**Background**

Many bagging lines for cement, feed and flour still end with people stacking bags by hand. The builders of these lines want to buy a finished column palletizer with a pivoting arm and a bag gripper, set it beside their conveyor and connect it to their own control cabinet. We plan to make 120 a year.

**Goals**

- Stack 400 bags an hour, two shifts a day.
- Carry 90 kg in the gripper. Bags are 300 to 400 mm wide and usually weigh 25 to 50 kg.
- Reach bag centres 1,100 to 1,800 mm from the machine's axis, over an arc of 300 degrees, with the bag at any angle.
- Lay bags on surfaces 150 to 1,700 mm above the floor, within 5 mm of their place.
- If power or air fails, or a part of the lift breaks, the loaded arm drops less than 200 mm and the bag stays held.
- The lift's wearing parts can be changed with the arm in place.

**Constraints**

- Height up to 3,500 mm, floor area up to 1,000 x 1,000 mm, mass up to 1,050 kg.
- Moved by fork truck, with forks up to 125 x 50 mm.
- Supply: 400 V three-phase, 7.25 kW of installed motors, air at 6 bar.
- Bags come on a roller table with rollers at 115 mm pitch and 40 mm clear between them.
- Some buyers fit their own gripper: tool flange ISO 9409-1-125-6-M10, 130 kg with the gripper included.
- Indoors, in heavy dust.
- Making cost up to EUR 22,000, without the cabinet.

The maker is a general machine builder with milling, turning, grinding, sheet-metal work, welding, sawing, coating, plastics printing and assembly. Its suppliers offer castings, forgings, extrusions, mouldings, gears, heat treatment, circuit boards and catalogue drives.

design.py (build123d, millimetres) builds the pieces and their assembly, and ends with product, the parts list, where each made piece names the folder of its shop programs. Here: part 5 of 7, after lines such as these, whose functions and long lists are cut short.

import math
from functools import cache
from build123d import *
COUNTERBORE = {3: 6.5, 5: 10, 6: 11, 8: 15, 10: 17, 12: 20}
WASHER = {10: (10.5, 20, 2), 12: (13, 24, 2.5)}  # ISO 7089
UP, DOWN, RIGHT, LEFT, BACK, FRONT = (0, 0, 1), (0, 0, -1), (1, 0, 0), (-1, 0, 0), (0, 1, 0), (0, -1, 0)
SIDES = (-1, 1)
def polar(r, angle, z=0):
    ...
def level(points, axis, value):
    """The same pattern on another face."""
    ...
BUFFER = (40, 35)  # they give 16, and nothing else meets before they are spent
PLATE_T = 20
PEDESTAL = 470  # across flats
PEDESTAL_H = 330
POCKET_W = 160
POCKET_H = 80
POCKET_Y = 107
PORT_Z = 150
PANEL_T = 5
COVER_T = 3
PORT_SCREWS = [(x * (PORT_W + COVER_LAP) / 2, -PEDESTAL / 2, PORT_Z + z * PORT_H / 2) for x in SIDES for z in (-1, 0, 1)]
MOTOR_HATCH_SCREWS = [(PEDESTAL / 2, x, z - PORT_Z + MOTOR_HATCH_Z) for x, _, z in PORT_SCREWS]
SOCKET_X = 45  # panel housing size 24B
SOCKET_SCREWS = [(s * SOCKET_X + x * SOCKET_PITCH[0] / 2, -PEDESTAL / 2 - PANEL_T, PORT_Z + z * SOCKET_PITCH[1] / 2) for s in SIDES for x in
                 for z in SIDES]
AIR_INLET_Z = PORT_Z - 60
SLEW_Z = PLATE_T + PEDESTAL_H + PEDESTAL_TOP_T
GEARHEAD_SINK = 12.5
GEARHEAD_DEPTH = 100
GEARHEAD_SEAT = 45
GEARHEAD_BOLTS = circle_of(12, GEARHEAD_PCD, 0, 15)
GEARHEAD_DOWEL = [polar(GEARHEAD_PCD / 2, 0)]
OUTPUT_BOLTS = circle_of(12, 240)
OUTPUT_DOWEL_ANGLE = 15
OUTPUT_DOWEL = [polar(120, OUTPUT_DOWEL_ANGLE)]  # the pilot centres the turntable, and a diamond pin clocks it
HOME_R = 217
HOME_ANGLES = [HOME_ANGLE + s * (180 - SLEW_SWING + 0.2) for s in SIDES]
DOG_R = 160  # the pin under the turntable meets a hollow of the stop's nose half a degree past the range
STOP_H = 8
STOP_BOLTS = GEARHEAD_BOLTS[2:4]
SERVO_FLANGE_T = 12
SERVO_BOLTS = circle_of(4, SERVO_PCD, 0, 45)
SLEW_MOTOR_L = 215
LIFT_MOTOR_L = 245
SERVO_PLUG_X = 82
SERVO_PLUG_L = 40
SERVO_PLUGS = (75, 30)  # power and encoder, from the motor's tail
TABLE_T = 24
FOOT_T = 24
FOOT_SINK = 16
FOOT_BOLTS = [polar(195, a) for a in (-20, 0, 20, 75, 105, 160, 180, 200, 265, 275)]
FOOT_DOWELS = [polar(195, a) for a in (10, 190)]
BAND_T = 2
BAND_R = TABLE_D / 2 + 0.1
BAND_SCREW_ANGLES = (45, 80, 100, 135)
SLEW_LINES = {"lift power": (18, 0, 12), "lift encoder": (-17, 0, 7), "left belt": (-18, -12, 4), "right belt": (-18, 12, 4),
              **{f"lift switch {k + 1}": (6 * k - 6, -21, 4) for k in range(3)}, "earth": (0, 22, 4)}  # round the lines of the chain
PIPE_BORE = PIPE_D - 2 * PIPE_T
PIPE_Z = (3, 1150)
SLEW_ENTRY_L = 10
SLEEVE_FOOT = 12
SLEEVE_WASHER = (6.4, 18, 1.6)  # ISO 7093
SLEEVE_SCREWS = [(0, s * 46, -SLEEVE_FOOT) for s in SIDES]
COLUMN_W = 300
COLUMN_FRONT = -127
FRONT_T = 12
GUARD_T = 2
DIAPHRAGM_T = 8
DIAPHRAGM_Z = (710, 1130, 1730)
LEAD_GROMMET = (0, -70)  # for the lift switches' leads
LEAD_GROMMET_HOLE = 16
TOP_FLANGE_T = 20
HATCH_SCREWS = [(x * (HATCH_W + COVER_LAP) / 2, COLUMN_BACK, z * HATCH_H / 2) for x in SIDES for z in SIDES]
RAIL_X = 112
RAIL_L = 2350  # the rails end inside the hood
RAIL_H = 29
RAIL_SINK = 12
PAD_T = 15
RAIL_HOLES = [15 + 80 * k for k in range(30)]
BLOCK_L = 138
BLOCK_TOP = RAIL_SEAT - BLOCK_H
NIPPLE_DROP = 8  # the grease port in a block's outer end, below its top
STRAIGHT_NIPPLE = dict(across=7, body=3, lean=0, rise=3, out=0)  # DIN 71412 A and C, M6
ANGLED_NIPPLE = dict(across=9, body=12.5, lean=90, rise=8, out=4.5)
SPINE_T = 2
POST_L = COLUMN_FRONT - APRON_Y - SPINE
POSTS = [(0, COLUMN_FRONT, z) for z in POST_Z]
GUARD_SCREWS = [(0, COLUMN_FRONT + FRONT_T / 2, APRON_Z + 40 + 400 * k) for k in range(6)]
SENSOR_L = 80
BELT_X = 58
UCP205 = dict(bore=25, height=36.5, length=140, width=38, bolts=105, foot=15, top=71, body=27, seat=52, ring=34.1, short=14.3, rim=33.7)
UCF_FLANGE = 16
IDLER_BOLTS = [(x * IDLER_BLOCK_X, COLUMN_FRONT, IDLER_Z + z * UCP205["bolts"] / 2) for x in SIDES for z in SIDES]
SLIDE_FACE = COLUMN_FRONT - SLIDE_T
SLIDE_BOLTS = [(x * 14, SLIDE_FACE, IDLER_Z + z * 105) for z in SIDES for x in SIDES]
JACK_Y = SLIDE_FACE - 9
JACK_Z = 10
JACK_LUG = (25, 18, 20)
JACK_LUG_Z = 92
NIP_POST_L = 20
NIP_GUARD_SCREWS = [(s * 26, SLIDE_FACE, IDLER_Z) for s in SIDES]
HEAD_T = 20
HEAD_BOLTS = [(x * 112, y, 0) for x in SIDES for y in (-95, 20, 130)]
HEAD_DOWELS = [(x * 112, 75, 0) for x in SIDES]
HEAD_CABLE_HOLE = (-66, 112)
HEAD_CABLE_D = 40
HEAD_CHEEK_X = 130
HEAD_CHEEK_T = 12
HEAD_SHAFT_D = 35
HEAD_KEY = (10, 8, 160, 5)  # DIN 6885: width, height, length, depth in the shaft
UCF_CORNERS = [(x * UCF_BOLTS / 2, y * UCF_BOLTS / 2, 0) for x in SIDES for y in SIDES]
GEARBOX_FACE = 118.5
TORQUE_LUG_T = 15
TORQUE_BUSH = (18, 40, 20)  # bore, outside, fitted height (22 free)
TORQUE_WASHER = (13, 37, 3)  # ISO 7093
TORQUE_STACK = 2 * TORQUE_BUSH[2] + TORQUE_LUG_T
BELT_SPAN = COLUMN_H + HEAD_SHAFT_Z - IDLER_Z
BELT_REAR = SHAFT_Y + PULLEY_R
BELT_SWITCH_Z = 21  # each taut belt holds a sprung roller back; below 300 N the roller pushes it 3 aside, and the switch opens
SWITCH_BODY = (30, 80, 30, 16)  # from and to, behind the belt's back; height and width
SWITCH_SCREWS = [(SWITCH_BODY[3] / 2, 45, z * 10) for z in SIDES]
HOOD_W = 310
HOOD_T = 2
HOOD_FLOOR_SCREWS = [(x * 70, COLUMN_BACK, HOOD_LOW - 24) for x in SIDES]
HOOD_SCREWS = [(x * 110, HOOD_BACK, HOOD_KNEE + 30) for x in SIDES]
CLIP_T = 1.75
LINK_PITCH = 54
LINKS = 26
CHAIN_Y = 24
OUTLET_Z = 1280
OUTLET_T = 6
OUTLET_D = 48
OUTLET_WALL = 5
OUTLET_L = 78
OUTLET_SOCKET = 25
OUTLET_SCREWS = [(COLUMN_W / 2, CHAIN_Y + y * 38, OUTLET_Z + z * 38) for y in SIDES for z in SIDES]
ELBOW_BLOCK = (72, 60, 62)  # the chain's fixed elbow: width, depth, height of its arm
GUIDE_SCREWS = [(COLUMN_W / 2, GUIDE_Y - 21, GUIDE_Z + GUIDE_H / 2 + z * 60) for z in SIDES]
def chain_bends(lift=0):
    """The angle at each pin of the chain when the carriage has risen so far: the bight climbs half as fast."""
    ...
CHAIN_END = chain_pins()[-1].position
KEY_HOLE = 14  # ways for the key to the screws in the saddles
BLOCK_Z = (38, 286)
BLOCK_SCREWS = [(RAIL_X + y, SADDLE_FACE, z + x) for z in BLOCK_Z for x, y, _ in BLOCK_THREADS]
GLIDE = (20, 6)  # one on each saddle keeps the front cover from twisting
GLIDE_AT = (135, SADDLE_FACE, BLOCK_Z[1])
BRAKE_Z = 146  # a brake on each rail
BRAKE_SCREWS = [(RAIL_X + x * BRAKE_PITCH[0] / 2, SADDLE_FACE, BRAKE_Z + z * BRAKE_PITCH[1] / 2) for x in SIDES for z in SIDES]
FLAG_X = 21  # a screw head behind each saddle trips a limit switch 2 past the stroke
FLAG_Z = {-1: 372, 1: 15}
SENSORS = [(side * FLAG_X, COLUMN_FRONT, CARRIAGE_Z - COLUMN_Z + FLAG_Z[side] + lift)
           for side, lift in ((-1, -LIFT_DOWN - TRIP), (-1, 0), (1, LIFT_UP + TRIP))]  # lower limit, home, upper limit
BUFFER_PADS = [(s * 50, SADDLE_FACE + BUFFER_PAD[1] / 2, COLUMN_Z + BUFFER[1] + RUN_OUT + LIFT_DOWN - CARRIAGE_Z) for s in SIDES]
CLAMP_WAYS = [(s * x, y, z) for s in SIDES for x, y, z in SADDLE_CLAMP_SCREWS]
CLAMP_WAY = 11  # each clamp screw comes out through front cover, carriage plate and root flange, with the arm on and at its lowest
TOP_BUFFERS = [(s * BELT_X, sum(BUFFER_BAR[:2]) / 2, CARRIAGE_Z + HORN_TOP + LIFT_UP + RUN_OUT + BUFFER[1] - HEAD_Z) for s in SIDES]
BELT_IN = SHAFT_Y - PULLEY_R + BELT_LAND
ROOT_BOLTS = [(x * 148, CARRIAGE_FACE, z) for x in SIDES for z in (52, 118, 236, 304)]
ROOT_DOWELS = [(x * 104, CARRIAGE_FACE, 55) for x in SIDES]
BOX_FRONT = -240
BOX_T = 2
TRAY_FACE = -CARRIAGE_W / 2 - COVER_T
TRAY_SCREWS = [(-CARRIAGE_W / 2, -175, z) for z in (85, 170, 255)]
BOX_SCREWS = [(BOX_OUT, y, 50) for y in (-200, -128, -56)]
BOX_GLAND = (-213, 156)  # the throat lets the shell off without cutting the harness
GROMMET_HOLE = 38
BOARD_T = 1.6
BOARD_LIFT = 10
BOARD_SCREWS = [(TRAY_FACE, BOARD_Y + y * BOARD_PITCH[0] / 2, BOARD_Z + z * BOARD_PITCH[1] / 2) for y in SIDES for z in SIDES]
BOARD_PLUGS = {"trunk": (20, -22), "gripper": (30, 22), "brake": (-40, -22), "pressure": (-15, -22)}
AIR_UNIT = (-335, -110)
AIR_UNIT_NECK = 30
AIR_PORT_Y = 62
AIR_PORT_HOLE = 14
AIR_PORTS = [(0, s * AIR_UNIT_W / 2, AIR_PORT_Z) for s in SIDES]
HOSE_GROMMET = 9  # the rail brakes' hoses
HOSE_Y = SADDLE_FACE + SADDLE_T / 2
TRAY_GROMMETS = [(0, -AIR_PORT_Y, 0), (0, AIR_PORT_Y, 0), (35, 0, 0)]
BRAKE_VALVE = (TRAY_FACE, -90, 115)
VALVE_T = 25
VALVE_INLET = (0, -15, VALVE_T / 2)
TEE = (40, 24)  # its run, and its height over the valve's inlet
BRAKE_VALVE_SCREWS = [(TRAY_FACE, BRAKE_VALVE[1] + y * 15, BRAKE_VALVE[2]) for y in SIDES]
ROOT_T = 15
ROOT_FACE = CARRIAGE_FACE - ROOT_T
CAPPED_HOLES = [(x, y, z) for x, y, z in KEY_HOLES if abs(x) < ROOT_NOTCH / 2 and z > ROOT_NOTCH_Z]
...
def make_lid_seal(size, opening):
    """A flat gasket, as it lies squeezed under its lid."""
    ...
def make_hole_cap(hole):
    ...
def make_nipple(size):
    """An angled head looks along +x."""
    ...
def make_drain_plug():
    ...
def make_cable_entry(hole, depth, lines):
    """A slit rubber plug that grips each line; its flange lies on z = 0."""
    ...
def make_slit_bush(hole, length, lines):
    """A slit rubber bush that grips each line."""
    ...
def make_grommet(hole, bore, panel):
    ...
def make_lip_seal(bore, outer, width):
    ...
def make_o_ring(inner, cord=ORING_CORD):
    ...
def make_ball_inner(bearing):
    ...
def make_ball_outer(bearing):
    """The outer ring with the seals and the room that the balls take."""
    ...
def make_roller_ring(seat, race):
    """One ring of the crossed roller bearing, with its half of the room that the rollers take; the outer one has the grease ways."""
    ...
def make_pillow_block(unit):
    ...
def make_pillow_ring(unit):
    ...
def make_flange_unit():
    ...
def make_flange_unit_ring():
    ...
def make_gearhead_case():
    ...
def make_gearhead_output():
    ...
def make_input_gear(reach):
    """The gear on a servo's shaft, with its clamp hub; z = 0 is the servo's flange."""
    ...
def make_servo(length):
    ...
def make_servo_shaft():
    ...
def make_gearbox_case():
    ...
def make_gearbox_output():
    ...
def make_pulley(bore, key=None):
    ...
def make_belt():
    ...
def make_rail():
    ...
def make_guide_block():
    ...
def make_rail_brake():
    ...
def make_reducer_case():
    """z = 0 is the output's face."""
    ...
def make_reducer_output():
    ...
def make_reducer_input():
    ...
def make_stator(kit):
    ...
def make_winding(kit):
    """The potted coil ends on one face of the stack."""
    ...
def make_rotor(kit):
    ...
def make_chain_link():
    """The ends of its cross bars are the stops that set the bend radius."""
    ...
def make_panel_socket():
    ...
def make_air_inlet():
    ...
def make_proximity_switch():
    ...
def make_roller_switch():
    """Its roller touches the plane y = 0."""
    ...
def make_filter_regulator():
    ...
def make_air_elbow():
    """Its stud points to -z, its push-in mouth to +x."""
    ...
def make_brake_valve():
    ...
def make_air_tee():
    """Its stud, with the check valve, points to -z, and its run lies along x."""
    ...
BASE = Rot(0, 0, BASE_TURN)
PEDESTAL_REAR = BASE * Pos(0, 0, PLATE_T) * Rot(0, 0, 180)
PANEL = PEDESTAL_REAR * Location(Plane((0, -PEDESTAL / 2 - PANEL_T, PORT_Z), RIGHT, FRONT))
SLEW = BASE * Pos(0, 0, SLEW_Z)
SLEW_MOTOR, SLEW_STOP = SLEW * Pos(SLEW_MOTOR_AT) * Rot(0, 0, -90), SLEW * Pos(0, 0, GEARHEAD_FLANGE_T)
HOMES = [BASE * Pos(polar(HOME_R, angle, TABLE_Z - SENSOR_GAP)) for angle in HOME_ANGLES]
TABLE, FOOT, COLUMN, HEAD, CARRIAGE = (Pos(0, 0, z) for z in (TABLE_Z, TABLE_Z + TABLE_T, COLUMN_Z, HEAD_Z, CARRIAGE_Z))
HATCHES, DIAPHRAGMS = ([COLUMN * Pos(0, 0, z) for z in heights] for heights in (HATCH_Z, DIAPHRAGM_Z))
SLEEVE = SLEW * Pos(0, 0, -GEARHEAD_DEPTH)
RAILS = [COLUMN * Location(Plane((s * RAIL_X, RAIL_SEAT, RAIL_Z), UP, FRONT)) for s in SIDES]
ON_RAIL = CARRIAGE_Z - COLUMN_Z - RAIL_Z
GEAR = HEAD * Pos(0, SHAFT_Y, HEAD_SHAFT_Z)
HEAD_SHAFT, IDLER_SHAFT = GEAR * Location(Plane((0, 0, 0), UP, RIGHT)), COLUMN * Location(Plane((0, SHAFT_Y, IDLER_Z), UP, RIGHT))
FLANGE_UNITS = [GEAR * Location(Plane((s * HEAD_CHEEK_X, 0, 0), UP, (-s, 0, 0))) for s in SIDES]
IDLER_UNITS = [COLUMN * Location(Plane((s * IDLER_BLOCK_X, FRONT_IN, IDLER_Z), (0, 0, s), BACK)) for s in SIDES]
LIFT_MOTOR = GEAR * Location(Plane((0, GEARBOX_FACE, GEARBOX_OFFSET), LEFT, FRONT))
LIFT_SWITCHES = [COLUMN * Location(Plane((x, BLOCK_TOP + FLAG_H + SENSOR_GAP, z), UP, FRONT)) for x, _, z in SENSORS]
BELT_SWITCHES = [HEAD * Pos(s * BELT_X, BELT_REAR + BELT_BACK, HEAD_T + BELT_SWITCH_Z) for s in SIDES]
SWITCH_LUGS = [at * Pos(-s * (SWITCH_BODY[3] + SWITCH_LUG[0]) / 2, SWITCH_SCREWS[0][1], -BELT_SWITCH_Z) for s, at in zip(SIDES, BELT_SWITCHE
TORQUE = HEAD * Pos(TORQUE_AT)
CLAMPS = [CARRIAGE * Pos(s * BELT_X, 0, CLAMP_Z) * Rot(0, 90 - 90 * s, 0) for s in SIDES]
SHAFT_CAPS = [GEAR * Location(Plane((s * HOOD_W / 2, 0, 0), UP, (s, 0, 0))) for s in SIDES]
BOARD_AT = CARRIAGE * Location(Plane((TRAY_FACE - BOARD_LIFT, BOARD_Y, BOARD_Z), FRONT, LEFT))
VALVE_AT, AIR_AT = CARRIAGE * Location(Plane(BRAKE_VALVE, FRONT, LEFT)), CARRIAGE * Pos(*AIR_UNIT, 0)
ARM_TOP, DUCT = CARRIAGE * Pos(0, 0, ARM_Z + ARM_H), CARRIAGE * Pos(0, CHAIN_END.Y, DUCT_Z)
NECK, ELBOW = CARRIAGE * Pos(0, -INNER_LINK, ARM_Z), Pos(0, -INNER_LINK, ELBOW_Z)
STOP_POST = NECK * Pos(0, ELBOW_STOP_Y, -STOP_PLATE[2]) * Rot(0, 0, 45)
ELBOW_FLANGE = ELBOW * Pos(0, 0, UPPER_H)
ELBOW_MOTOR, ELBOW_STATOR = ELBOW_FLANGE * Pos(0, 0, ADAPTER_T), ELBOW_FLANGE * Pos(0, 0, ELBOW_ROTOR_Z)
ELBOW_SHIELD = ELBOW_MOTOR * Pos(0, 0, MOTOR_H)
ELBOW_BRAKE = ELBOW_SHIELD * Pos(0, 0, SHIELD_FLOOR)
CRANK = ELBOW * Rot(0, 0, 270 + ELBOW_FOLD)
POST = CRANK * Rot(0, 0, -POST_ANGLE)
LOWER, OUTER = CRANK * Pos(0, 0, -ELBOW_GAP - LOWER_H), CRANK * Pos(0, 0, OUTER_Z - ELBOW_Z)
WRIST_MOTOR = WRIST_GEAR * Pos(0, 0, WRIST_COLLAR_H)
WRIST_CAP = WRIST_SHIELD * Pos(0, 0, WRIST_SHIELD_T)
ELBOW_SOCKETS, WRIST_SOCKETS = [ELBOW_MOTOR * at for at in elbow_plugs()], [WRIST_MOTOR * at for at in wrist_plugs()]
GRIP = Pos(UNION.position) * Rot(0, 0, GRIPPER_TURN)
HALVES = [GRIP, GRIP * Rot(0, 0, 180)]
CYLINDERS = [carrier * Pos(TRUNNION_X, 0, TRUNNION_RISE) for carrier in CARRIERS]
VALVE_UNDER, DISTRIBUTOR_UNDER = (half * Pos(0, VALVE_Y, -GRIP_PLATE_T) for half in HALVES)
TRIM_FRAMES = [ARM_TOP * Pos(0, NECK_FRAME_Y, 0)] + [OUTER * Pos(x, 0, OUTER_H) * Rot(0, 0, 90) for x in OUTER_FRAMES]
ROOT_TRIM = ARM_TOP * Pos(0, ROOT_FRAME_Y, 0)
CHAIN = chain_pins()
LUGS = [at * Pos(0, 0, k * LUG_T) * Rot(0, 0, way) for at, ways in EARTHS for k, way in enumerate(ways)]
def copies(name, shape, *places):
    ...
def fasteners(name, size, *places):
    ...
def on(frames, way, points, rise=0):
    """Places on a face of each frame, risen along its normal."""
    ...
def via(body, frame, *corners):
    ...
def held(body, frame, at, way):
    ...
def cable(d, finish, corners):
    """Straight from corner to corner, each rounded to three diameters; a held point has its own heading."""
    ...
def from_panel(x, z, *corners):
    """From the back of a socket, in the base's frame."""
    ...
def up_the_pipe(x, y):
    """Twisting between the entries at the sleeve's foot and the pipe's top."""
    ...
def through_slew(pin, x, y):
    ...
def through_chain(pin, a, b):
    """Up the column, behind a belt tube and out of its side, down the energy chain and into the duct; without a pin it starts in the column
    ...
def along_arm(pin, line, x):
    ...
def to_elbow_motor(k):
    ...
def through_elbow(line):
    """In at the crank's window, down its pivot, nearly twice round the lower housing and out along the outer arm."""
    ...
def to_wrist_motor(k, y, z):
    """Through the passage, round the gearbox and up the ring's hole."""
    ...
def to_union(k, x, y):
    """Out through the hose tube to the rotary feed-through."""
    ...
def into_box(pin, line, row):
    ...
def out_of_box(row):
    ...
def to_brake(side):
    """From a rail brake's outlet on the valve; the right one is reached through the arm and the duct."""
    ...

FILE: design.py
def earth_wires():
    """From the power socket to the base, and on from link to link."""
    def lug(k, run):
        return via(("base", "column", "carriage", "outer arm")[k // 2], LUGS[k], (LUG_L, 0, LUG_BARREL / 2), (LUG_L + run, 0, LUG_BARREL / 2))

    (a, b, _), (x, y, _), over = LINES["earth"], SLEW_LINES["earth"], PIPE_Z[1] + 15
    return [
        from_panel(SOCKET_X - 10, 118) + lug(0, 55)[::-1],
        lug(1, 40) + via("base", BASE, (x, y, 110)) + up_the_pipe(x, y) + via("column", COLUMN, (x, y, over), (x, y + 45, over)) + lug(2, 40)[::-1],
        lug(3, 18) + via("column", COLUMN, (COLUMN_EARTH[0], COLUMN_EARTH[1] - 38, OUTLET_Z + b), (COLUMN_W / 2 - 50, CHAIN_Y + a, OUTLET_Z + b))
            + through_chain(None, a, b)
            + via("carriage", DUCT, (0, -a, b)) + lug(4, 33)[::-1],
        lug(5, 60) + through_elbow("earth") + via("outer arm", OUTER, (300, OUTER_EARTH[1], 30)) + lug(6, 70)[::-1],
    ]


def servo_plug(body, frame, length, k, run):
    z = SERVO_PLUGS[k] - length
    return via(body, frame, (SERVO_PLUG_X, SERVO_PLUG_L + run, z), (SERVO_PLUG_X, SERVO_PLUG_L, z))


def to_head(pin, k, rise):
    """From the pipe's top through the third diaphragm and the head plate."""
    x, y, _ = list(SLEW_LINES.values())[k]
    hole = (HEAD_CABLE_HOLE[0] + LIFT_LINES[k][0], HEAD_CABLE_HOLE[1] + LIFT_LINES[k][1])
    way = through_slew(pin, x, y) + via("column", COLUMN, (x, y, OUTLET_Z + 50), (x, y + 70, OUTLET_Z + 200), (*hole, DIAPHRAGM_Z[2] - 80))
    return way + via("column", HEAD, (*hole, HEAD_T + rise))


def to_lift_motor(pin, k):
    return to_head(pin, k, 30) + servo_plug("column", LIFT_MOTOR, LIFT_MOTOR_L, k, 32)


def to_lift_switch(k):
    """From the pipe's top, down or up through the grommets behind the column's front."""
    (x, y, _), (across, _, z), over = SLEW_LINES[f"lift switch {k + 1}"], SENSORS[k], PIPE_Z[1] + 30
    run, way = (LEAD_GROMMET[0] + x / 2, LEAD_GROMMET[1]), 1 if z > over else -1
    corners = (x, y, over), (*run, over), (*run, z - way * 90), (across, run[1], z - way * 40), (across, run[1], z)
    return through_slew((-SOCKET_X + x, 138), x, y) + via("column", COLUMN, *corners) + via("column", LIFT_SWITCHES[k], (0, 0, -SENSOR_L))


def to_belt_switch(k):
    side, y = SIDES[k], HEAD_CABLE_HOLE[1] + LIFT_LINES[2 + k][1]
    way = to_head((-SOCKET_X + 6 * side, 168), 2 + k, BELT_SWITCH_Z) + via("column", HEAD, (BELT_X, y, HEAD_T + BELT_SWITCH_Z)) * k
    return way + via("column", BELT_SWITCHES[k], (0, SWITCH_BODY[1] + 6, 0), (0, SWITCH_BODY[1], 0))


def under_plate(unit, size, x, run):
    y = -size[1] / 2 - PORT_L
    return via("gripper", unit, (x, y, -PORT_DROP), (x, y - run, -PORT_DROP))


def to_cylinder(k, end):
    """From the valve, under the cross bar, to a throttle of a cylinder."""
    x, side = VALVE_PORTS[(4, 5, 1, 0)[2 * k + end]], 1 - 2 * k
    run, port = CYLINDER / 2 + 37 + 9 * end, TRUNNION_AT + CYLINDER_PORTS[end]
    way = under_plate(VALVE_UNDER, VALVE, x, 22 + 9 * end) + via("gripper", HALVES[k], (78 + 14 * end, run, CARRIER_TOP + 14),
        (TRUNNION_X - 60, run, CARRIER_TOP + 14))
    return way + via(f"cylinder {k + 1}", CYLINDERS[k], (port, run, 0), (port, CYLINDER / 2 + 14, 0))


def to_cylinder_switch(k):
    run = -CYLINDER / 2 - 27
    way = under_plate(DISTRIBUTOR_UNDER, DISTRIBUTOR, DISTRIBUTOR_PORTS[-k], 16) + via("gripper", HALVES[k], (95, run, CARRIER_TOP + 22),
        (TRUNNION_X - 60, run, CARRIER_TOP + 22))
    return way + via(f"cylinder {k + 1}", CYLINDERS[k], (45, run, 0), (PISTON_AT - 30, SWITCH_RAIL, 0), (PISTON_AT - 16, SWITCH_RAIL, 0))

def harness():
    power, signal, air, lead = "#2a2a2c rubber", "#3a3d40 rubber", "#d8dadc plastic", "black rubber"
    plugs, valve_port = {name: (*at, BOARD_T + 10) for name, at in BOARD_PLUGS.items()}, VALVE_T / 2
    tee_y, tee_end = VALVE_INLET[1] - TEE[1], TEE[0] / 2
    lead_holes = [polar(LEAD_HOLE_R, ELBOW_PLUG_ANGLE - 9 * s) for s in SIDES]
    wrist_hole, top = polar(29, WRIST_LEADS + WRIST_PLUG_SPREAD), HOLDING_BRAKE_H + 8
    return [
        cable(12, power, from_panel(SOCKET_X, 128) + servo_plug("base", SLEW_MOTOR, SLEW_MOTOR_L, 0, 105)),
        cable(7, signal, from_panel(-SOCKET_X - 8, 122, (-SOCKET_X - 8, 120, 60), (25, 60, 60))
              + servo_plug("base", SLEW_MOTOR, SLEW_MOTOR_L, 1, 85)),
        *[cable(4, lead, from_panel(-SOCKET_X - 10, z, polar(HOME_R, angle, z)) + via("base", at, (0, 0, -SENSOR_L)))
          for z, angle, at in zip((220, 212), HOME_ANGLES, HOMES)],
        cable(12, power, to_lift_motor((SOCKET_X, 214), 0)),
        cable(7, signal, to_lift_motor((-SOCKET_X + 4, 214), 1)),
        *[cable(4, lead, to_belt_switch(k)) for k in range(2)],
        *[cable(4, lead, to_lift_switch(k)) for k in range(3)],
        cable(10, power, along_arm((SOCKET_X + 6, 160), "elbow power", 24) + to_elbow_motor(0)),
        cable(7, signal, along_arm((-SOCKET_X, 196), "elbow encoder", 38) + to_elbow_motor(1)),
        cable(8, power, along_arm((SOCKET_X - 4, 178), "wrist power", 24) + through_elbow("wrist power") + to_wrist_motor(0, 4.5, PASSAGE_Z + 1)),
        cable(7, signal, along_arm((-SOCKET_X + 6, 186), "wrist encoder", 38) + through_elbow("wrist encoder") + to_wrist_motor(1, -4.5, PASSAGE_Z - 8)),
        cable(8, lead, into_box((-SOCKET_X, 152), "trunk", 1) + via("carriage", BOARD_AT, (90, -54, 22), (20, -54, 22), plugs["trunk"])),
        cable(10, air, into_box((0, PLATE_T + AIR_INLET_Z), "air", -1)
              + via("carriage", AIR_AT, (-AIR_UNIT[0] + BOX_GLAND[0] + 5, -AIR_PORT_Y - 25, BOX_GLAND[1] - 5), (0, -AIR_PORT_Y, 110),
                    (0, -AIR_PORT_Y, -8))),
        cable(10, air, via("carriage", AIR_AT, (0, AIR_PORT_Y, -8), (0, AIR_PORT_Y, BRAKE_VALVE[2] + tee_y))
              + via("carriage", VALVE_AT, (-tee_end - 36, tee_y, valve_port), (-tee_end, tee_y, valve_port))),
        cable(8, air, via("carriage", VALVE_AT, (tee_end, tee_y, valve_port), (tee_end + 22, tee_y, valve_port), (85, 36, 42)) + out_of_box(-1)
              + through_elbow("air") + to_union(1, -4.5, -22)),
        *[cable(4, air, to_brake(side)) for side in SIDES],
        cable(6, lead, via("carriage", BOARD_AT, plugs["gripper"], (30, 52, 30), (80, 52, 42), (95, -54, 42)) + out_of_box(1)
              + through_elbow("gripper") + to_union(0, 4.5, -32)),
        cable(4, lead, via("carriage", BOARD_AT, plugs["brake"], (-40, -48, 1)) + via("carriage", VALVE_AT, (-40, 30, valve_port))),
        cable(4, lead, via("carriage", BOARD_AT, plugs["pressure"], (-15, -48, 30), (-15, -48, 70))
              + via("carriage", AIR_AT, (35, 0, 60), (35, 0, -8))),
        cable(3, lead, via("carriage", ELBOW_SOCKETS[0], (0, 0, -7), (0, 0, -25))
              + via("carriage", ELBOW_MOTOR, polar(50, ELBOW_PLUG_ANGLE + 11, STATOR_Z + STACK + ELBOW_KIT["heads"]))),
        *[cable(2, lead, via("carriage", plug, (-3, 0, -7)) + via("carriage", ELBOW_MOTOR, (x, y, ELBOW_PLUG_Z + 3))
                + via("carriage", ELBOW_BRAKE, (x, y, top), (x * r / LEAD_HOLE_R, y * r / LEAD_HOLE_R, top)))
          for plug, (x, y, _), r in zip(ELBOW_SOCKETS, lead_holes, (BRAKE_TERMINAL_R[1], ENCODER_R))],
        cable(3, lead, via("outer arm", WRIST_SOCKETS[0], (0, 0, -7))
              + held("outer arm", WRIST_SOCKETS[0], (WRIST_PLUG_Z - WRIST_STATOR_Z - WRIST_STACK - WRIST_KIT["heads"], 0, -16.5), RIGHT)),
        cable(2, lead, via("outer arm", WRIST_SOCKETS[1], (0, 0, -7)) + via("outer arm", WRIST_MOTOR, (*wrist_hole[:2], WRIST_PLUG_Z))
              + via("outer arm", WRIST_CAP, (*wrist_hole[:2], 8), polar(ENCODER_R, WRIST_LEADS + WRIST_PLUG_SPREAD, 8))),
        cable(8, air, via("gripper", GRIP, (0, UNION_PORT_R, TOOL_RECESS[1] + 1), (0, UNION_PORT_R, -GRIP_PLATE_T - PORT_DROP))
              + under_plate(VALVE_UNDER, VALVE, 0, 1)[:1]),
        cable(6, lead, via("gripper", GRIP, (0, -UNION_PORT_R, TOOL_RECESS[1] + 1), (0, -UNION_PORT_R, -GRIP_PLATE_T - PORT_DROP))
              + under_plate(DISTRIBUTOR_UNDER, DISTRIBUTOR, 0, 1)[:1]),
        cable(4, lead, under_plate(DISTRIBUTOR_UNDER, DISTRIBUTOR, DISTRIBUTOR_PORTS[1], 1)[:1]
              + under_plate(VALVE_UNDER, VALVE, VALVE_PORTS[3], 1)[:1]),
        *[cable(6, lead, to_cylinder(k, end)) for k in range(2) for end in range(2)],
        *[cable(3, lead, to_cylinder_switch(k)) for k in range(2)],
        *[cable(4, "#9db52e plastic", way) for way in earth_wires()],
    ]


def at_work(*stations):
    steps, last, rest = [], dict.fromkeys(("slew", "lift", "elbow", "wrist", "rod 1", "rod 2"), 0), chain_bends()
    for seconds, slew, lift, elbow, wrist, rod in stations:
        goal, count = dict(zip(last, (slew, lift, elbow, wrist, rod, rod))), max(1, round(abs(lift - last["lift"]) / LINK_PITCH))
        for n in range(1, count + 1):
            move = {name: round(last[name] + (goal[name] - last[name]) * n / count, 1) for name in last}
            move |= {f"pin {k + 1}": round(bend - rest[k], 1) for k, bend in enumerate(chain_bends(move["lift"])[:LINKS]) if k not in FREE_PINS}
            steps.append({"move": move, "seconds": round(seconds / count, 3), "steady": count > 1})
        last = goal
    return steps


if __name__ == "__main__":
    assembly = Compound(children=[
        *copies("Floor plate", make_floor_plate(), BASE),  # Floor plate
        *copies("Pedestal front", make_pedestal_front(), BASE * Pos(0, 0, PLATE_T)),  # Pedestal front
        *copies("Pedestal rear", make_pedestal_rear(), PEDESTAL_REAR),  # Pedestal rear
        *copies("Pedestal top", make_pedestal_top(), BASE * Pos(0, 0, PLATE_T + PEDESTAL_H)),  # Pedestal top
        *copies("Fork pocket", make_fork_pocket(), *[BASE * Pos(x * (PEDESTAL + POCKET_W) / 2, y * POCKET_Y, PLATE_T + POCKET_H / 2) for x in SIDES for y in SIDES]),  # Fork pocket
        *copies("Connector plate", make_connector_plate(), PEDESTAL_REAR),  # Connector plate
        *fasteners("Connector plate screw", "ISO7380 M6x12", *on(PEDESTAL_REAR, FRONT, PORT_SCREWS, PANEL_T)),  # Connector plate screw
        *copies("Motor hatch", make_motor_hatch(), PEDESTAL_REAR),  # Motor hatch
        *fasteners("Motor hatch screw", "ISO7380 M6x12", *on(PEDESTAL_REAR, RIGHT, MOTOR_HATCH_SCREWS, COVER_T)),  # Motor hatch screw
        *copies("Power socket", make_panel_socket(), PANEL * Pos(-SOCKET_X, 0, 0)),  # Power socket
        *copies("Signal socket", make_panel_socket(), PANEL * Pos(SOCKET_X, 0, 0)),  # Signal socket
        *fasteners("Socket screw", "ISO4762 M4x10", *on(PEDESTAL_REAR, FRONT, SOCKET_SCREWS, 5)),  # Socket screw
        *copies("Air inlet", make_air_inlet(), PANEL * Pos(0, AIR_INLET_Z - PORT_Z, 0)),  # Air inlet
        *fasteners("Air inlet nut", "ISO4035 M16x1.5", *on(PANEL, DOWN, [(0, AIR_INLET_Z - PORT_Z, -PANEL_T)])),  # Air inlet nut
        *copies("Slew gearhead case", make_gearhead_case(), SLEW),  # Slew gearhead case
        *copies("Slew gearhead output", make_gearhead_output(), Pos(0, 0, SLEW_Z)),  # Slew gearhead output
        *copies("Slew gearhead input", make_input_gear(GEARHEAD_DEPTH - GEARHEAD_SEAT - 1), SLEW_MOTOR),  # Slew gearhead input
        *copies("Slew motor", make_servo(SLEW_MOTOR_L), SLEW_MOTOR),  # Slew motor
        *copies("Slew motor shaft", make_servo_shaft(), SLEW_MOTOR),  # Slew motor shaft
        *fasteners("Slew motor screw", "ISO4762 M8x25", *on(SLEW_MOTOR, DOWN, SERVO_BOLTS, SERVO_FLANGE_T)),  # Slew motor screw
        *copies("Slew sleeve", make_slew_sleeve(), SLEEVE),  # Slew sleeve
        *copies("Sleeve washer", make_ring(*SLEEVE_WASHER), *on(SLEEVE, DOWN, SLEEVE_SCREWS)),  # Sleeve washer
        *fasteners("Sleeve screw", "ISO4762 M6x25", *on(SLEEVE, DOWN, SLEEVE_SCREWS, SLEEVE_WASHER[2])),  # Sleeve screw
        *copies("Sleeve entry", make_slit_bush(PIPE_BORE, SLEW_ENTRY_L, TWISTED_LINES), SLEEVE * Pos(0, 0, -SLEEVE_FOOT)),  # Sleeve entry
        *fasteners("Gearhead bolt", "ISO4762 M12x35", *on(SLEW_STOP, UP, [p for p in GEARHEAD_BOLTS if p not in STOP_BOLTS], -GEARHEAD_SINK)),  # Gearhead bolt
        *fasteners("Gearhead dowel", "ISO2338 10x40", *on(SLEW, UP, GEARHEAD_DOWEL, -18)),  # Gearhead dowel
        *copies("Slew stop", make_slew_stop(), SLEW_STOP),  # Slew stop
        *fasteners("Stop washer", "ISO7089 M12", *on(SLEW_STOP, UP, STOP_BOLTS, STOP_H)),  # Stop washer
        *fasteners("Stop bolt", "ISO4017 M12x55", *on(SLEW_STOP, UP, STOP_BOLTS, STOP_H + WASHER[12][2])),  # Stop bolt
        *copies("Stop nose", make_stop_nose(), SLEW_STOP * Pos(0, 0, STOP_H)),  # Stop nose
        *copies("Home switch", make_proximity_switch(), *HOMES),  # Home switch
        *fasteners("Home switch nut", "ISO4035 M8x1", *[SLEW * Pos(polar(HOME_R, angle)) for angle in HOME_ANGLES]),  # Home switch nut
        *copies("Turntable", make_turntable(), TABLE),  # Turntable
        *fasteners("Turntable bolt", "ISO4762 M12x35", *on(TABLE, UP, OUTPUT_BOLTS, TABLE_T - 12.5)),  # Turntable bolt
        *copies("Turntable dowel", make_diamond_pin(10, 40), TABLE * Location(Plane(OUTPUT_DOWEL[0], polar(1, OUTPUT_DOWEL_ANGLE), DOWN))),  # Turntable dowel
        *copies("Slew dog", make_slew_dog(), TABLE * Pos(polar(DOG_R, 270))),  # Slew dog
        *copies("Slew cover", make_slew_cover(), TABLE),  # Slew cover
        *fasteners("Slew cover screw", "ISO7380 M6x12", *[at for a in BAND_SCREW_ANGLES for at in on(TABLE, polar(1, a), [polar(BAND_R + BAND_T, a, TABLE_T / 2)])]),  # Slew cover screw
        *copies("Foot flange", make_foot_flange(), FOOT),  # Foot flange
        *fasteners("Foot bolt", "ISO4762 M12x30", *on(FOOT, UP, FOOT_BOLTS, FOOT_T - FOOT_SINK)),  # Foot bolt
        *copies("Bolt cap", make_hole_cap(COUNTERBORE[12]), *on(FOOT, UP, FOOT_BOLTS, FOOT_T)),  # Bolt cap
        *fasteners("Foot dowel", "ISO2338 10x40", *on(FOOT, UP, FOOT_DOWELS, -20)),  # Foot dowel
        *copies("Column left", make_column_left(), COLUMN),  # Column left
        *copies("Column right", make_column_right(), COLUMN),  # Column right
        *copies("Column front", make_column_front(), COLUMN),  # Column front
        *copies("Diaphragm", make_diaphragm(), *DIAPHRAGMS),  # Diaphragm
        *copies("Harness pipe", make_harness_pipe(), COLUMN),  # Harness pipe
        *copies("Belt tube", make_belt_tube(), *[COLUMN * Pos(s * BELT_X, BELT_REAR, 0) for s in SIDES]),  # Belt tube
        *copies("Pipe entry", make_slit_bush(PIPE_BORE, SLEW_ENTRY_L, TWISTED_LINES), COLUMN * Pos(0, 0, PIPE_Z[1] - SLEW_ENTRY_L)),  # Pipe entry
        *copies("Lead grommet", make_grommet(LEAD_GROMMET_HOLE, 12, DIAPHRAGM_T), *on(DIAPHRAGMS, UP, [(*LEAD_GROMMET, DIAPHRAGM_T)])),  # Lead grommet
        *copies("Top flange", make_top_flange(), HEAD * Pos(0, 0, -TOP_FLANGE_T)),  # Top flange
        *copies("Rail pad", make_rail_pad(), *[rail * Pos(k * RAIL_L, 0, -PAD_T) * Rot(0, 0, 180 * k) for k, rail in enumerate(RAILS)]),  # Rail pad
        *copies("Rail", make_rail(), *RAILS),  # Rail
        *fasteners("Rail screw", "ISO4762 M8x30", *on(RAILS, UP, [(x, 0, RAIL_H - RAIL_SINK) for x in RAIL_HOLES])),  # Rail screw
        *copies("Guide block", make_guide_block(), *[rail * Pos(ON_RAIL + z, 0, 0) * Rot(0, 0, 90 - 90 * end) for rail in RAILS for z, end in zip(BLOCK_Z, SIDES)]),  # Guide block
        *copies("Block nipple", make_nipple(ANGLED_NIPPLE), *[CARRIAGE * Location(Plane((s * RAIL_X, BLOCK_TOP + NIPPLE_DROP, z + end * BLOCK_L / 2), (s, 0, 0), (0, 0, end))) for s in SIDES for z, end in zip(BLOCK_Z, SIDES)]),  # Block nipple
        *copies("Rail brake", make_rail_brake(), *[rail * Pos(ON_RAIL + BRAKE_Z, 0, 0) * Rot(0, 0, 180 * k) for k, rail in enumerate(RAILS)]),  # Rail brake
        *copies("Jack bar", make_jack_bar(), COLUMN * Pos(0, COLUMN_FRONT, JACK_Z)),  # Jack bar
        *copies("Idler slide", make_idler_slide(), COLUMN),  # Idler slide
        *copies("Jack lug", make_jack_lug(), COLUMN * Pos(0, SLIDE_FACE, JACK_LUG_Z)),  # Jack lug
        *fasteners("Jack screw", "ISO4017 M8x100", COLUMN * Pos(0, JACK_Y, JACK_LUG_Z + JACK_LUG[2])),  # Jack screw
        *fasteners("Slide washer", "ISO7089 M10", *on(COLUMN, FRONT, SLIDE_BOLTS)),  # Slide washer
        *fasteners("Slide bolt", "ISO4762 M10x30", *on(COLUMN, FRONT, SLIDE_BOLTS, WASHER[10][2])),  # Slide bolt
        *copies("Idler pad", make_idler_pad(), COLUMN),  # Idler pad
        *copies("Idler shaft", make_idler_shaft(), IDLER_SHAFT),  # Idler shaft
        *copies("Idler pulley", make_pulley(UCP205["bore"]), *[IDLER_SHAFT * Pos(0, 0, s * BELT_X) for s in SIDES]),  # Idler pulley
        *copies("Idler bearing", make_pillow_block(UCP205), *IDLER_UNITS),  # Idler bearing
        *copies("Idler bearing ring", make_pillow_ring(UCP205), *IDLER_UNITS),  # Idler bearing ring
        *fasteners("Idler washer", "ISO7089 M10", *on(COLUMN, BACK, IDLER_BOLTS, FRONT_T + UCP205["foot"])),  # Idler washer
        *fasteners("Idler bolt", "ISO4017 M10x40", *on(COLUMN, BACK, IDLER_BOLTS, FRONT_T + UCP205["foot"] + WASHER[10][2])),  # Idler bolt
        *copies("Lift switch", make_proximity_switch(), *LIFT_SWITCHES),  # Lift switch
        *fasteners("Lift switch nut", "ISO4035 M8x1", *[COLUMN * Location(Plane(at, UP, FRONT)) for at in SENSORS]),  # Lift switch nut
        *copies("Nip guard post", make_standoff(6, 10, NIP_POST_L, 10), *on(COLUMN, FRONT, NIP_GUARD_SCREWS)),  # Nip guard post
        *copies("Nip guard", make_nip_guard(), COLUMN),  # Nip guard
        *fasteners("Nip guard screw", "ISO7380 M6x12", *on(COLUMN, FRONT, NIP_GUARD_SCREWS, NIP_POST_L + GUARD_T)),  # Nip guard screw
        *copies("Column hatch", make_column_hatch(), *HATCHES),  # Column hatch
        *fasteners("Hatch screw", "ISO7380 M6x12", *on(HATCHES, BACK, HATCH_SCREWS, COVER_T)),  # Hatch screw
        *copies("Front cover", make_front_cover(), COLUMN),  # Front cover
        *copies("Cover spine", make_cover_spine(), COLUMN),  # Cover spine
        *copies("Cover post", make_standoff(8, 13, POST_L, 10), *on(COLUMN, FRONT, POSTS)),  # Cover post
        *fasteners("Cover screw", "ISO4762 M8x16", *on(COLUMN, FRONT, POSTS, POST_L + SPINE_T)),  # Cover screw
        *copies("Side guard", make_side_guard(), COLUMN * Pos(-COLUMN_W / 2 - GUARD_T, 0, 0), COLUMN * Pos(COLUMN_W / 2, 0, 0)),  # Side guard
        *fasteners("Guard screw", "ISO7380 M5x10", *on(COLUMN, LEFT, GUARD_SCREWS, COLUMN_W / 2 + GUARD_T), *on(COLUMN, RIGHT, GUARD_SCREWS, COLUMN_W / 2 + GUARD_T)),  # Guard screw
        *copies("Head plate", make_head_plate(), HEAD),  # Head plate
        *copies("Head cheek", make_head_cheek(), HEAD * Pos(-HEAD_CHEEK_X - HEAD_CHEEK_T, 0, 0), HEAD * Pos(HEAD_CHEEK_X, 0, 0)),  # Head cheek
        *fasteners("Head bolt", "ISO4762 M12x40", *on(HEAD, UP, HEAD_BOLTS, HEAD_T)),  # Head bolt
        *fasteners("Head dowel", "ISO2338 10x36", *on(HEAD, UP, HEAD_DOWELS, -18)),  # Head dowel
        *copies("Buffer bar", make_buffer_bar(), HEAD),  # Buffer bar
        *copies("Top buffer", make_buffer(*BUFFER, 8, 14), *on(HEAD, DOWN, TOP_BUFFERS)),  # Top buffer
        *copies("Switch lug", make_switch_lug(), *SWITCH_LUGS),  # Switch lug
        *copies("Belt switch", make_roller_switch(), *BELT_SWITCHES),  # Belt switch
        *fasteners("Belt switch screw", "ISO4762 M4x25", *on(BELT_SWITCHES[0], LEFT, mirrored(SWITCH_SCREWS)), *on(BELT_SWITCHES[1], RIGHT, SWITCH_SCREWS)),  # Belt switch screw
        *copies("Head entry", make_cable_entry(HEAD_CABLE_D, 15, LIFT_LINES), HEAD * Pos(*HEAD_CABLE_HOLE, HEAD_T), DIAPHRAGMS[2] * Pos(*HEAD_CABLE_HOLE, DIAPHRAGM_T)),  # Head entry
        *copies("Head shaft", make_head_shaft(), HEAD_SHAFT),  # Head shaft
        *copies("Head key", make_key(HEAD_KEY, HEAD_SHAFT_D / 2, 0), HEAD_SHAFT),  # Head key
        *copies("Head pulley", make_pulley(HEAD_SHAFT_D, HEAD_KEY), *[HEAD_SHAFT * Pos(0, 0, s * BELT_X) for s in SIDES]),  # Head pulley
        *copies("Head bearing", make_flange_unit(), *FLANGE_UNITS),  # Head bearing
        *copies("Head bearing ring", make_flange_unit_ring(), *FLANGE_UNITS),  # Head bearing ring
        *fasteners("Head bearing bolt", "ISO4017 M12x45", *on(FLANGE_UNITS, DOWN, UCF_CORNERS, HEAD_CHEEK_T)),  # Head bearing bolt
        *fasteners("Head bearing washer", "ISO7089 M12", *on(FLANGE_UNITS, UP, UCF_CORNERS, UCF_FLANGE)),  # Head bearing washer
        *fasteners("Head bearing nut", "ISO4032 M12", *on(FLANGE_UNITS, UP, UCF_CORNERS, UCF_FLANGE + WASHER[12][2])),  # Head bearing nut
        *copies("Lift gearbox case", make_gearbox_case(), GEAR),  # Lift gearbox case
        *copies("Lift gearbox output", make_gearbox_output(), HEAD_SHAFT),  # Lift gearbox output
        *copies("Lift gearbox input", make_input_gear(GEARBOX_FACE + 25), LIFT_MOTOR),  # Lift gearbox input
        *copies("Torque sleeve", make_torque_sleeve(), TORQUE),  # Torque sleeve
        *copies("Torque bush", make_ring(*TORQUE_BUSH), TORQUE, TORQUE * Pos(0, 0, TORQUE_BUSH[2] + TORQUE_LUG_T)),  # Torque bush
        *copies("Torque washer", make_ring(*TORQUE_WASHER), TORQUE * Pos(0, 0, TORQUE_STACK)),  # Torque washer
        *fasteners("Gearbox bolt", "ISO4762 M12x80", TORQUE * Pos(0, 0, TORQUE_STACK + TORQUE_WASHER[2])),  # Gearbox bolt
        *copies("Lift motor", make_servo(LIFT_MOTOR_L), LIFT_MOTOR),  # Lift motor
        *copies("Lift motor shaft", make_servo_shaft(), LIFT_MOTOR),  # Lift motor shaft
        *fasteners("Lift motor screw", "ISO4762 M8x25", *on(LIFT_MOTOR, DOWN, SERVO_BOLTS, SERVO_FLANGE_T)),  # Lift motor screw
        *copies("Belt", make_belt(), *[GEAR * Pos(s * BELT_X, 0, -BELT_SPAN / 2) for s in SIDES]),  # Belt
        *copies("Hood wrap", make_hood_wrap(), HEAD),  # Hood wrap
        *copies("Hood side", make_hood_side(), HEAD * Pos(-HOOD_W / 2, 0, 0), HEAD * Pos(HOOD_W / 2 - HOOD_T, 0, 0)),  # Hood side
        *copies("Hood floor", make_hood_floor(), HEAD),  # Hood floor
        *fasteners("Hood floor screw", "ISO7380 M6x12", *on(HEAD, BACK, HOOD_FLOOR_SCREWS, COVER_T)),  # Hood floor screw
        *fasteners("Hood nut", "CLINCH M5", *on(HEAD, FRONT, HOOD_SCREWS, HOOD_T + COVER_T)),  # Hood nut
        *fasteners("Hood screw", "ISO7380 M5x8", *on(HEAD, BACK, HOOD_SCREWS)),  # Hood screw
        *copies("Shaft cap", make_shaft_cap(), *SHAFT_CAPS),  # Shaft cap
        *copies("Cap circlip", make_circlip(37.5, 4.4, CLIP_T), *[at * Pos(0, 0, -HOOD_T - CLIP_T) for at in SHAFT_CAPS]),  # Cap circlip
        *copies("Outlet flange", make_outlet_flange(), COLUMN),  # Outlet flange
        *copies("Outlet tube", make_outlet_tube(), COLUMN * Pos(COLUMN_W / 2, CHAIN_Y, OUTLET_Z)),  # Outlet tube
        *copies("Outlet gusset", make_outlet_gusset(), *[COLUMN * Location(Plane((COLUMN_W / 2 + OUTLET_T, CHAIN_Y + s * (OUTLET_D + COVER_T) / 2, OUTLET_Z), RIGHT, (0, s, 0))) for s in SIDES]),  # Outlet gusset
        *copies("Outlet entry", make_cable_entry(OUTLET_D - 2 * OUTLET_WALL, 15, [(-a, b, d) for a, b, d in LINES.values()]), COLUMN * Location(Plane((COLUMN_W / 2, CHAIN_Y, OUTLET_Z), FRONT, LEFT))),  # Outlet entry
        *fasteners("Outlet screw", "ISO4762 M6x16", *on(COLUMN, RIGHT, OUTLET_SCREWS, OUTLET_T)),  # Outlet screw
        *copies("Chain head", make_chain_head(), Pos(CHAIN[0].position)),  # Chain head
        *fasteners("Chain head screw", "ISO7380 M5x12", COLUMN * Pos(COLUMN_W / 2 + OUTLET_L - OUTLET_SOCKET / 2, CHAIN_Y, OUTLET_Z + ELBOW_BLOCK[2] / 2)),  # Chain head screw
        *copies("Chain link", make_chain_link(), *CHAIN[:LINKS]),  # Chain link
        *copies("Chain foot", make_chain_foot(), Pos(CHAIN_END)),  # Chain foot
        *fasteners("Chain foot insert", "INSERT M5x7", *on(DUCT, DOWN, [(DUCT_SCREW_X, 0, DUCT_T + DUCT_PLAY - DUCT_H / 2)])),  # Chain foot insert
        *fasteners("Chain foot screw", "ISO7380 M5x10", *on(DUCT, DOWN, [(DUCT_SCREW_X, 0, -DUCT_H / 2)])),  # Chain foot screw
        *copies("Chain guide", make_chain_guide(), COLUMN),  # Chain guide
        *fasteners("Guide screw", "ISO7380 M6x12", *on(COLUMN, RIGHT, GUIDE_SCREWS, COVER_T)),  # Guide screw
        *copies("Carriage plate", make_carriage_plate(), CARRIAGE),  # Carriage plate
        *copies("Left cheek", make_left_cheek(), CARRIAGE),  # Left cheek
        *copies("Right cheek", make_right_cheek(), CARRIAGE),  # Right cheek
        *copies("Left saddle", make_left_saddle(), CARRIAGE),  # Left saddle
        *copies("Right saddle", make_right_saddle(), CARRIAGE),  # Right saddle

        *fasteners("Block screw", "ISO4762 M8x16", *on(CARRIAGE, FRONT, mirrored(BLOCK_SCREWS + BRAKE_SCREWS) + BLOCK_SCREWS + BRAKE_SCREWS, -8.5)),  # Block screw
        *fasteners("Switch flag", "ISO4762 M8x12", *on(CARRIAGE, BACK, [(s * FLAG_X, BLOCK_TOP, FLAG_Z[s]) for s in SIDES])),  # Switch flag
        *copies("Cover glide", make_buffer(*GLIDE, 6, 8), *on(CARRIAGE, FRONT, mirrored([GLIDE_AT]) + [GLIDE_AT])),  # Cover glide
        *copies("Key hole cap", make_hole_cap(KEY_HOLE), *on(CARRIAGE, FRONT, CAPPED_HOLES)),  # Key hole cap
        *copies("Clamp block", make_clamp_block(), *CLAMPS),  # Clamp block
        *copies("Clamp plate", make_clamp_plate(), *[at * Pos(0, BELT_IN, 0) for at in CLAMPS]),  # Clamp plate
        *fasteners("Clamp screw", "ISO4762 M6x50", *on(CARRIAGE, FRONT, CLAMP_WAYS, -8)),  # Clamp screw
        *copies("Buffer pad", make_buffer_pad(), *[CARRIAGE * Pos(at) for at in BUFFER_PADS]),  # Buffer pad
        *copies("Bottom buffer", make_buffer(*BUFFER, 8, 14), *on(CARRIAGE, DOWN, BUFFER_PADS)),  # Bottom buffer
        *copies("Box tray", make_box_tray(), CARRIAGE),  # Box tray
        *fasteners("Tray screw", "ISO4762 M8x12", *on(CARRIAGE, LEFT, TRAY_SCREWS, COVER_T)),  # Tray screw
        *copies("Box shell", make_box_shell(), CARRIAGE),  # Box shell
        *copies("Box back", make_box_back(), CARRIAGE),  # Box back
        *copies("Box top", make_box_top(), CARRIAGE),  # Box top
        *fasteners("Box nut", "CLINCH M5", *on(CARRIAGE, RIGHT, BOX_SCREWS, BOX_T + COVER_T)),  # Box nut
        *fasteners("Box screw", "ISO7380 M5x8", *on(CARRIAGE, LEFT, BOX_SCREWS)),  # Box screw
        *copies("Box grommet", make_grommet(GROMMET_HOLE, 30, BOX_T), *on(CARRIAGE, FRONT, [(BOX_GLAND[0], BOX_FRONT, BOX_GLAND[1])])),  # Box grommet
        *copies("IO board", make_io_board(), BOARD_AT),  # IO board
        *copies("Board post", make_standoff(3, 5.5, BOARD_LIFT, 4), *on(CARRIAGE, LEFT, BOARD_SCREWS)),  # Board post
        *fasteners("Board screw", "ISO4762 M3x6", *on(CARRIAGE, LEFT, BOARD_SCREWS, BOARD_LIFT + BOARD_T)),  # Board screw
        *copies("Brake valve", make_brake_valve(), VALVE_AT),  # Brake valve
        *copies("Air tee", make_air_tee(), VALVE_AT * Location(Plane(VALVE_INLET, RIGHT, FRONT))),  # Air tee
        *fasteners("Brake valve nut", "CLINCH M4", *on(CARRIAGE, RIGHT, BRAKE_VALVE_SCREWS, COVER_T)),  # Brake valve nut
        *fasteners("Brake valve screw", "ISO4762 M4x30", *on(CARRIAGE, LEFT, BRAKE_VALVE_SCREWS, VALVE_T)),  # Brake valve screw
        *copies("Filter regulator", make_filter_regulator(), AIR_AT),  # Filter regulator
        *copies("Air elbow", make_air_elbow(), *[AIR_AT * Location(Plane(port, UP, (0, s, 0))) for s, port in zip(SIDES, AIR_PORTS)]),  # Air elbow
        *copies("Hose grommet", make_grommet(HOSE_GROMMET, 5, COVER_T), *on(CARRIAGE, LEFT, [(TRAY_FACE, HOSE_Y, BRAKE_Z)]), *on(DUCT, BACK, [DUCT_HOSE])),  # Hose grommet
        *copies("Regulator nut", make_nut(AIR_UNIT_NECK, 36, 7), AIR_AT * Pos(0, 0, COVER_T)),  # Regulator nut
        *copies("Tray grommet", make_grommet(AIR_PORT_HOLE, 10, COVER_T), *on(AIR_AT, UP, TRAY_GROMMETS, COVER_T)),  # Tray grommet
        *copies("Root flange", make_root_flange(), CARRIAGE),  # Root flange
        *fasteners("Root bolt", "ISO4762 M12x30", *on(CARRIAGE, FRONT, ROOT_BOLTS, ROOT_T)),  # Root bolt
        *fasteners("Root dowel", "ISO2338 10x28", *on(CARRIAGE, FRONT, ROOT_DOWELS, -14)),  # Root dowel
        *copies("Inner floor", make_inner_floor(), CARRIAGE),  # Inner floor
        *copies("Inner left", make_inner_left(), CARRIAGE),  # Inner left
        *copies("Inner right", make_inner_right(), CARRIAGE),  # Inner right
        *copies("Inner top", make_inner_top(), CARRIAGE),  # Inner top
        *copies("Neck floor", make_neck_floor(), NECK),  # Neck floor
        *copies("Neck side", make_neck_side(), *[NECK * Pos(x, 0, 0) for x in (-ARM_W / 2, ARM_W / 2 - ARM_T)]),  # Neck side
        *copies("Neck top", make_neck_top(), NECK),  # Neck top
        *copies("Rib", make_rib(), *[ARM_TOP * Location(Plane((x, ROOT_FACE, 0), FRONT, LEFT)) for x in (RIB_T - ARM_W / 2, ARM_W / 2)]),  # Rib
        *copies("Gusset", make_gusset(), *[CARRIAGE * Location(Plane((s * ARM_W / 2, ROOT_FACE, z - s * RIB_T / 2), FRONT, (0, 0, s))) for s in SIDES for z in (ARM_Z + RIB_T / 2, ARM_Z + ARM_H - RIB_T / 2)]),  # Gusset
        *copies("Chain duct", make_chain_duct(), DUCT),  # Chain duct
        *copies("Root cap", make_hole_cap(CLAMP_WAY), *on(CARRIAGE, FRONT, CAPPED_WAYS), *on(DUCT, FRONT, [DUCT_WAY])),  # Root cap
        *copies("Duct entry", make_cable_entry(DUCT_HOLE, ARM_T, [*LINES.values(), BRAKE_LINE]), DUCT * Location(Plane((ARM_W / 2 - ARM_T, 0, 0), FRONT, LEFT))),  # Duct entry
        *copies("Arm grommet", make_grommet(GROMMET_HOLE, 30, ARM_T), *on(CARRIAGE, LEFT, [(-ARM_W / 2, ARM_GLAND_Y, BOX_GLAND[1])])),  # Arm grommet
        *copies("Neck grommet", make_grommet(NECK_GROMMET_HOLE, 12, ARM_T), *on(NECK, UP, [(x, y, ARM_H) for x, y in NECK_GROMMETS])),  # Neck grommet
        *copies("Side plug", make_grommet(SIDE_PLUG_HOLE, 0, ARM_T), *on(CARRIAGE, RIGHT, [SIDE_PLUG])),  # Side plug
        *copies("Stop plate", make_stop_plate(), NECK * Pos(0, STOP_PLATE_Y, 0)),  # Stop plate
        *copies("Elbow stop", make_elbow_stop(), STOP_POST),  # Elbow stop
        *copies("Stop buffer", make_pad(STOP_BUFFER), *[STOP_POST * Rot(0, 0, a) * Location(Plane((ELBOW_STOP[0] / 2, 0, STOP_BUFFER_Z), BACK, RIGHT)) for a in (180, 270)]),  # Stop buffer
        *copies("Root lid seal", make_lid_seal(ROOT_FRAME, ROOT_OPENING), ROOT_TRIM),  # Root lid seal
        *copies("Arm lid seal", make_lid_seal(FRAME, FRAME_OPENING), *TRIM_FRAMES),  # Arm lid seal
        *copies("Root lid", make_root_lid(), ROOT_TRIM * Pos(0, 0, LID_SEAL_T)),  # Root lid
        *copies("Arm lid", make_arm_lid(), *[at * Pos(0, 0, LID_SEAL_T) for at in TRIM_FRAMES]),  # Arm lid
        *fasteners("Arm lid screw", "ISO10642 M4x10", *on(ROOT_TRIM, UP, frame_screws(ROOT_FRAME), LID_SEAL_T + FRAME_T), *on(TRIM_FRAMES, UP, frame_screws(FRAME), LID_SEAL_T + FRAME_T)),  # Arm lid screw
        *copies("Upper housing", make_upper_housing(), ELBOW),  # Upper housing
        *copies("Elbow entry", make_slit_bush(WINDOW_D, WINDOW_BUSH[1], ELBOW_LINES.values()), ELBOW * Location(Plane((0, sum(WINDOW_BUSH), UPPER_WINDOW_Z), RIGHT, FRONT)), LOWER * Location(Plane((WINDOW_BUSH[0], 0, LOWER_WINDOW_Z), DOWN, RIGHT))),  # Elbow entry
        *copies("Elbow bearing", make_roller_ring(ROLLER_R, ROLLER_PITCH + 3), ELBOW),  # Elbow bearing
        *copies("Elbow bearing ring", make_roller_ring(PIVOT_R, ROLLER_PITCH - 3), CRANK),  # Elbow bearing ring
        *copies("Retainer", make_retainer(), ELBOW * Pos(0, 0, -RETAINER_T)),  # Retainer
        *fasteners("Retainer screw", "ISO10642 M8x20", *on(ELBOW, DOWN, RETAINER_SCREWS, RETAINER_T)),  # Retainer screw
        *copies("Elbow seal", make_lip_seal(2 * LIP_R, 2 * SEAL_R, SEAL_W), ELBOW * Pos(0, 0, 1 - RETAINER_T)),  # Elbow seal
        *copies("Crank", make_crank(), POST),  # Crank
        *fasteners("Crank screw", "ISO4762 M10x25", *on(POST, DOWN, level(CRANK_SCREWS, "z", CRANK_WINDOW[1]), -10.5)),  # Crank screw
        *copies("Crank dowel", make_diamond_pin(8, 20), POST * Pos(0, 0, CRANK_TOP) * Location(Plane(CRANK_DOWEL[0], polar(1, POST_ANGLE), UP))),  # Crank dowel
        *copies("Crank seal", make_o_ring(CRANK_SEAL), CRANK * Pos(0, 0, CRANK_GROOVE_Z + ORING_GROOVE[0] / 2)),  # Crank seal
        *copies("Drain ring", make_ring(*DRAIN_RING), *on(CRANK, DOWN, DRAIN)),  # Drain ring
        *copies("Drain plug", make_drain_plug(), *on(CRANK, DOWN, DRAIN, DRAIN_RING[2])),  # Drain plug
        *copies("Elbow reducer case", make_reducer_case(), ELBOW * Pos(0, 0, CRANK_TOP)),  # Elbow reducer case
        *copies("Elbow reducer output", make_reducer_output(), POST * Pos(0, 0, CRANK_TOP)),  # Elbow reducer output
        *copies("Elbow reducer input", make_reducer_input(), ELBOW * Pos(0, 0, CRANK_TOP)),  # Elbow reducer input
        *fasteners("Reducer screw", "ISO4762 M8x25", *on(ELBOW_MOTOR, UP, REDUCER_SCREWS, -8.5)),  # Reducer screw
        *copies("Elbow flange", make_elbow_flange(), ELBOW_FLANGE),  # Elbow flange
        *copies("Elbow flange seal", make_o_ring(2 * REDUCER_PILOT), ELBOW_FLANGE * Pos(0, 0, ORING_GROOVE[1] / 2 - ADAPTER_DROP)),  # Elbow flange seal
        *copies("Elbow nipple", make_nipple(STRAIGHT_NIPPLE), *on(ELBOW_FLANGE, polar(1, FILL_ANGLE), FILL_PORT), *on(ELBOW, polar(1, ROLLER_FILL_ANGLE), ROLLER_FILL)),  # Elbow nipple
        *fasteners("Rim screw", "ISO4762 M8x25", *on(ELBOW_MOTOR, UP, RIM_SCREWS)),  # Rim screw
        *fasteners("Rim dowel", "ISO2338 6x20", *on(ELBOW_FLANGE, UP, RIM_DOWEL, -11)),  # Rim dowel
        *copies("Rotor seal", make_lip_seal(20, 35, 7), ELBOW_FLANGE * Pos(0, 0, 3) * Rot(180, 0, 0)),  # Rotor seal
        *copies("Elbow drive bearing", make_ball_outer(B6204), ELBOW_FLANGE * Pos(0, 0, 6)),  # Elbow drive bearing
        *copies("Elbow drive bearing ring", make_ball_inner(B6204), ELBOW_FLANGE * Pos(0, 0, 6)),  # Elbow drive bearing ring
        *copies("Elbow rotor shaft", make_elbow_rotor_shaft(), ELBOW_FLANGE),  # Elbow rotor shaft
        *copies("Elbow key", make_key(ELBOW_KEY, 9.5, ELBOW_KEY_Z), ELBOW_FLANGE),  # Elbow key
        *fasteners("Input gear screw", "ISO4762 M6x16", *on(ELBOW, DOWN, [(0, 0, CRANK_TOP + 17)])),  # Input gear screw
        *copies("Elbow motor housing", make_elbow_motor_housing(), ELBOW_MOTOR),  # Elbow motor housing
        *copies("Elbow stator", make_stator(ELBOW_KIT), ELBOW_STATOR),  # Elbow stator
        *copies("Elbow winding", make_winding(ELBOW_KIT), ELBOW_STATOR * Rot(180, 0, 0), ELBOW_STATOR * Pos(0, 0, STACK)),  # Elbow winding
        *copies("Elbow rotor", make_rotor(ELBOW_KIT), ELBOW_STATOR),  # Elbow rotor
        *copies("Elbow shield", make_elbow_shield(), ELBOW_SHIELD),  # Elbow shield
        *copies("Elbow tail bearing", make_ball_outer(B6202), ELBOW_SHIELD * Pos(0, 0, -1 - B6202[2])),  # Elbow tail bearing
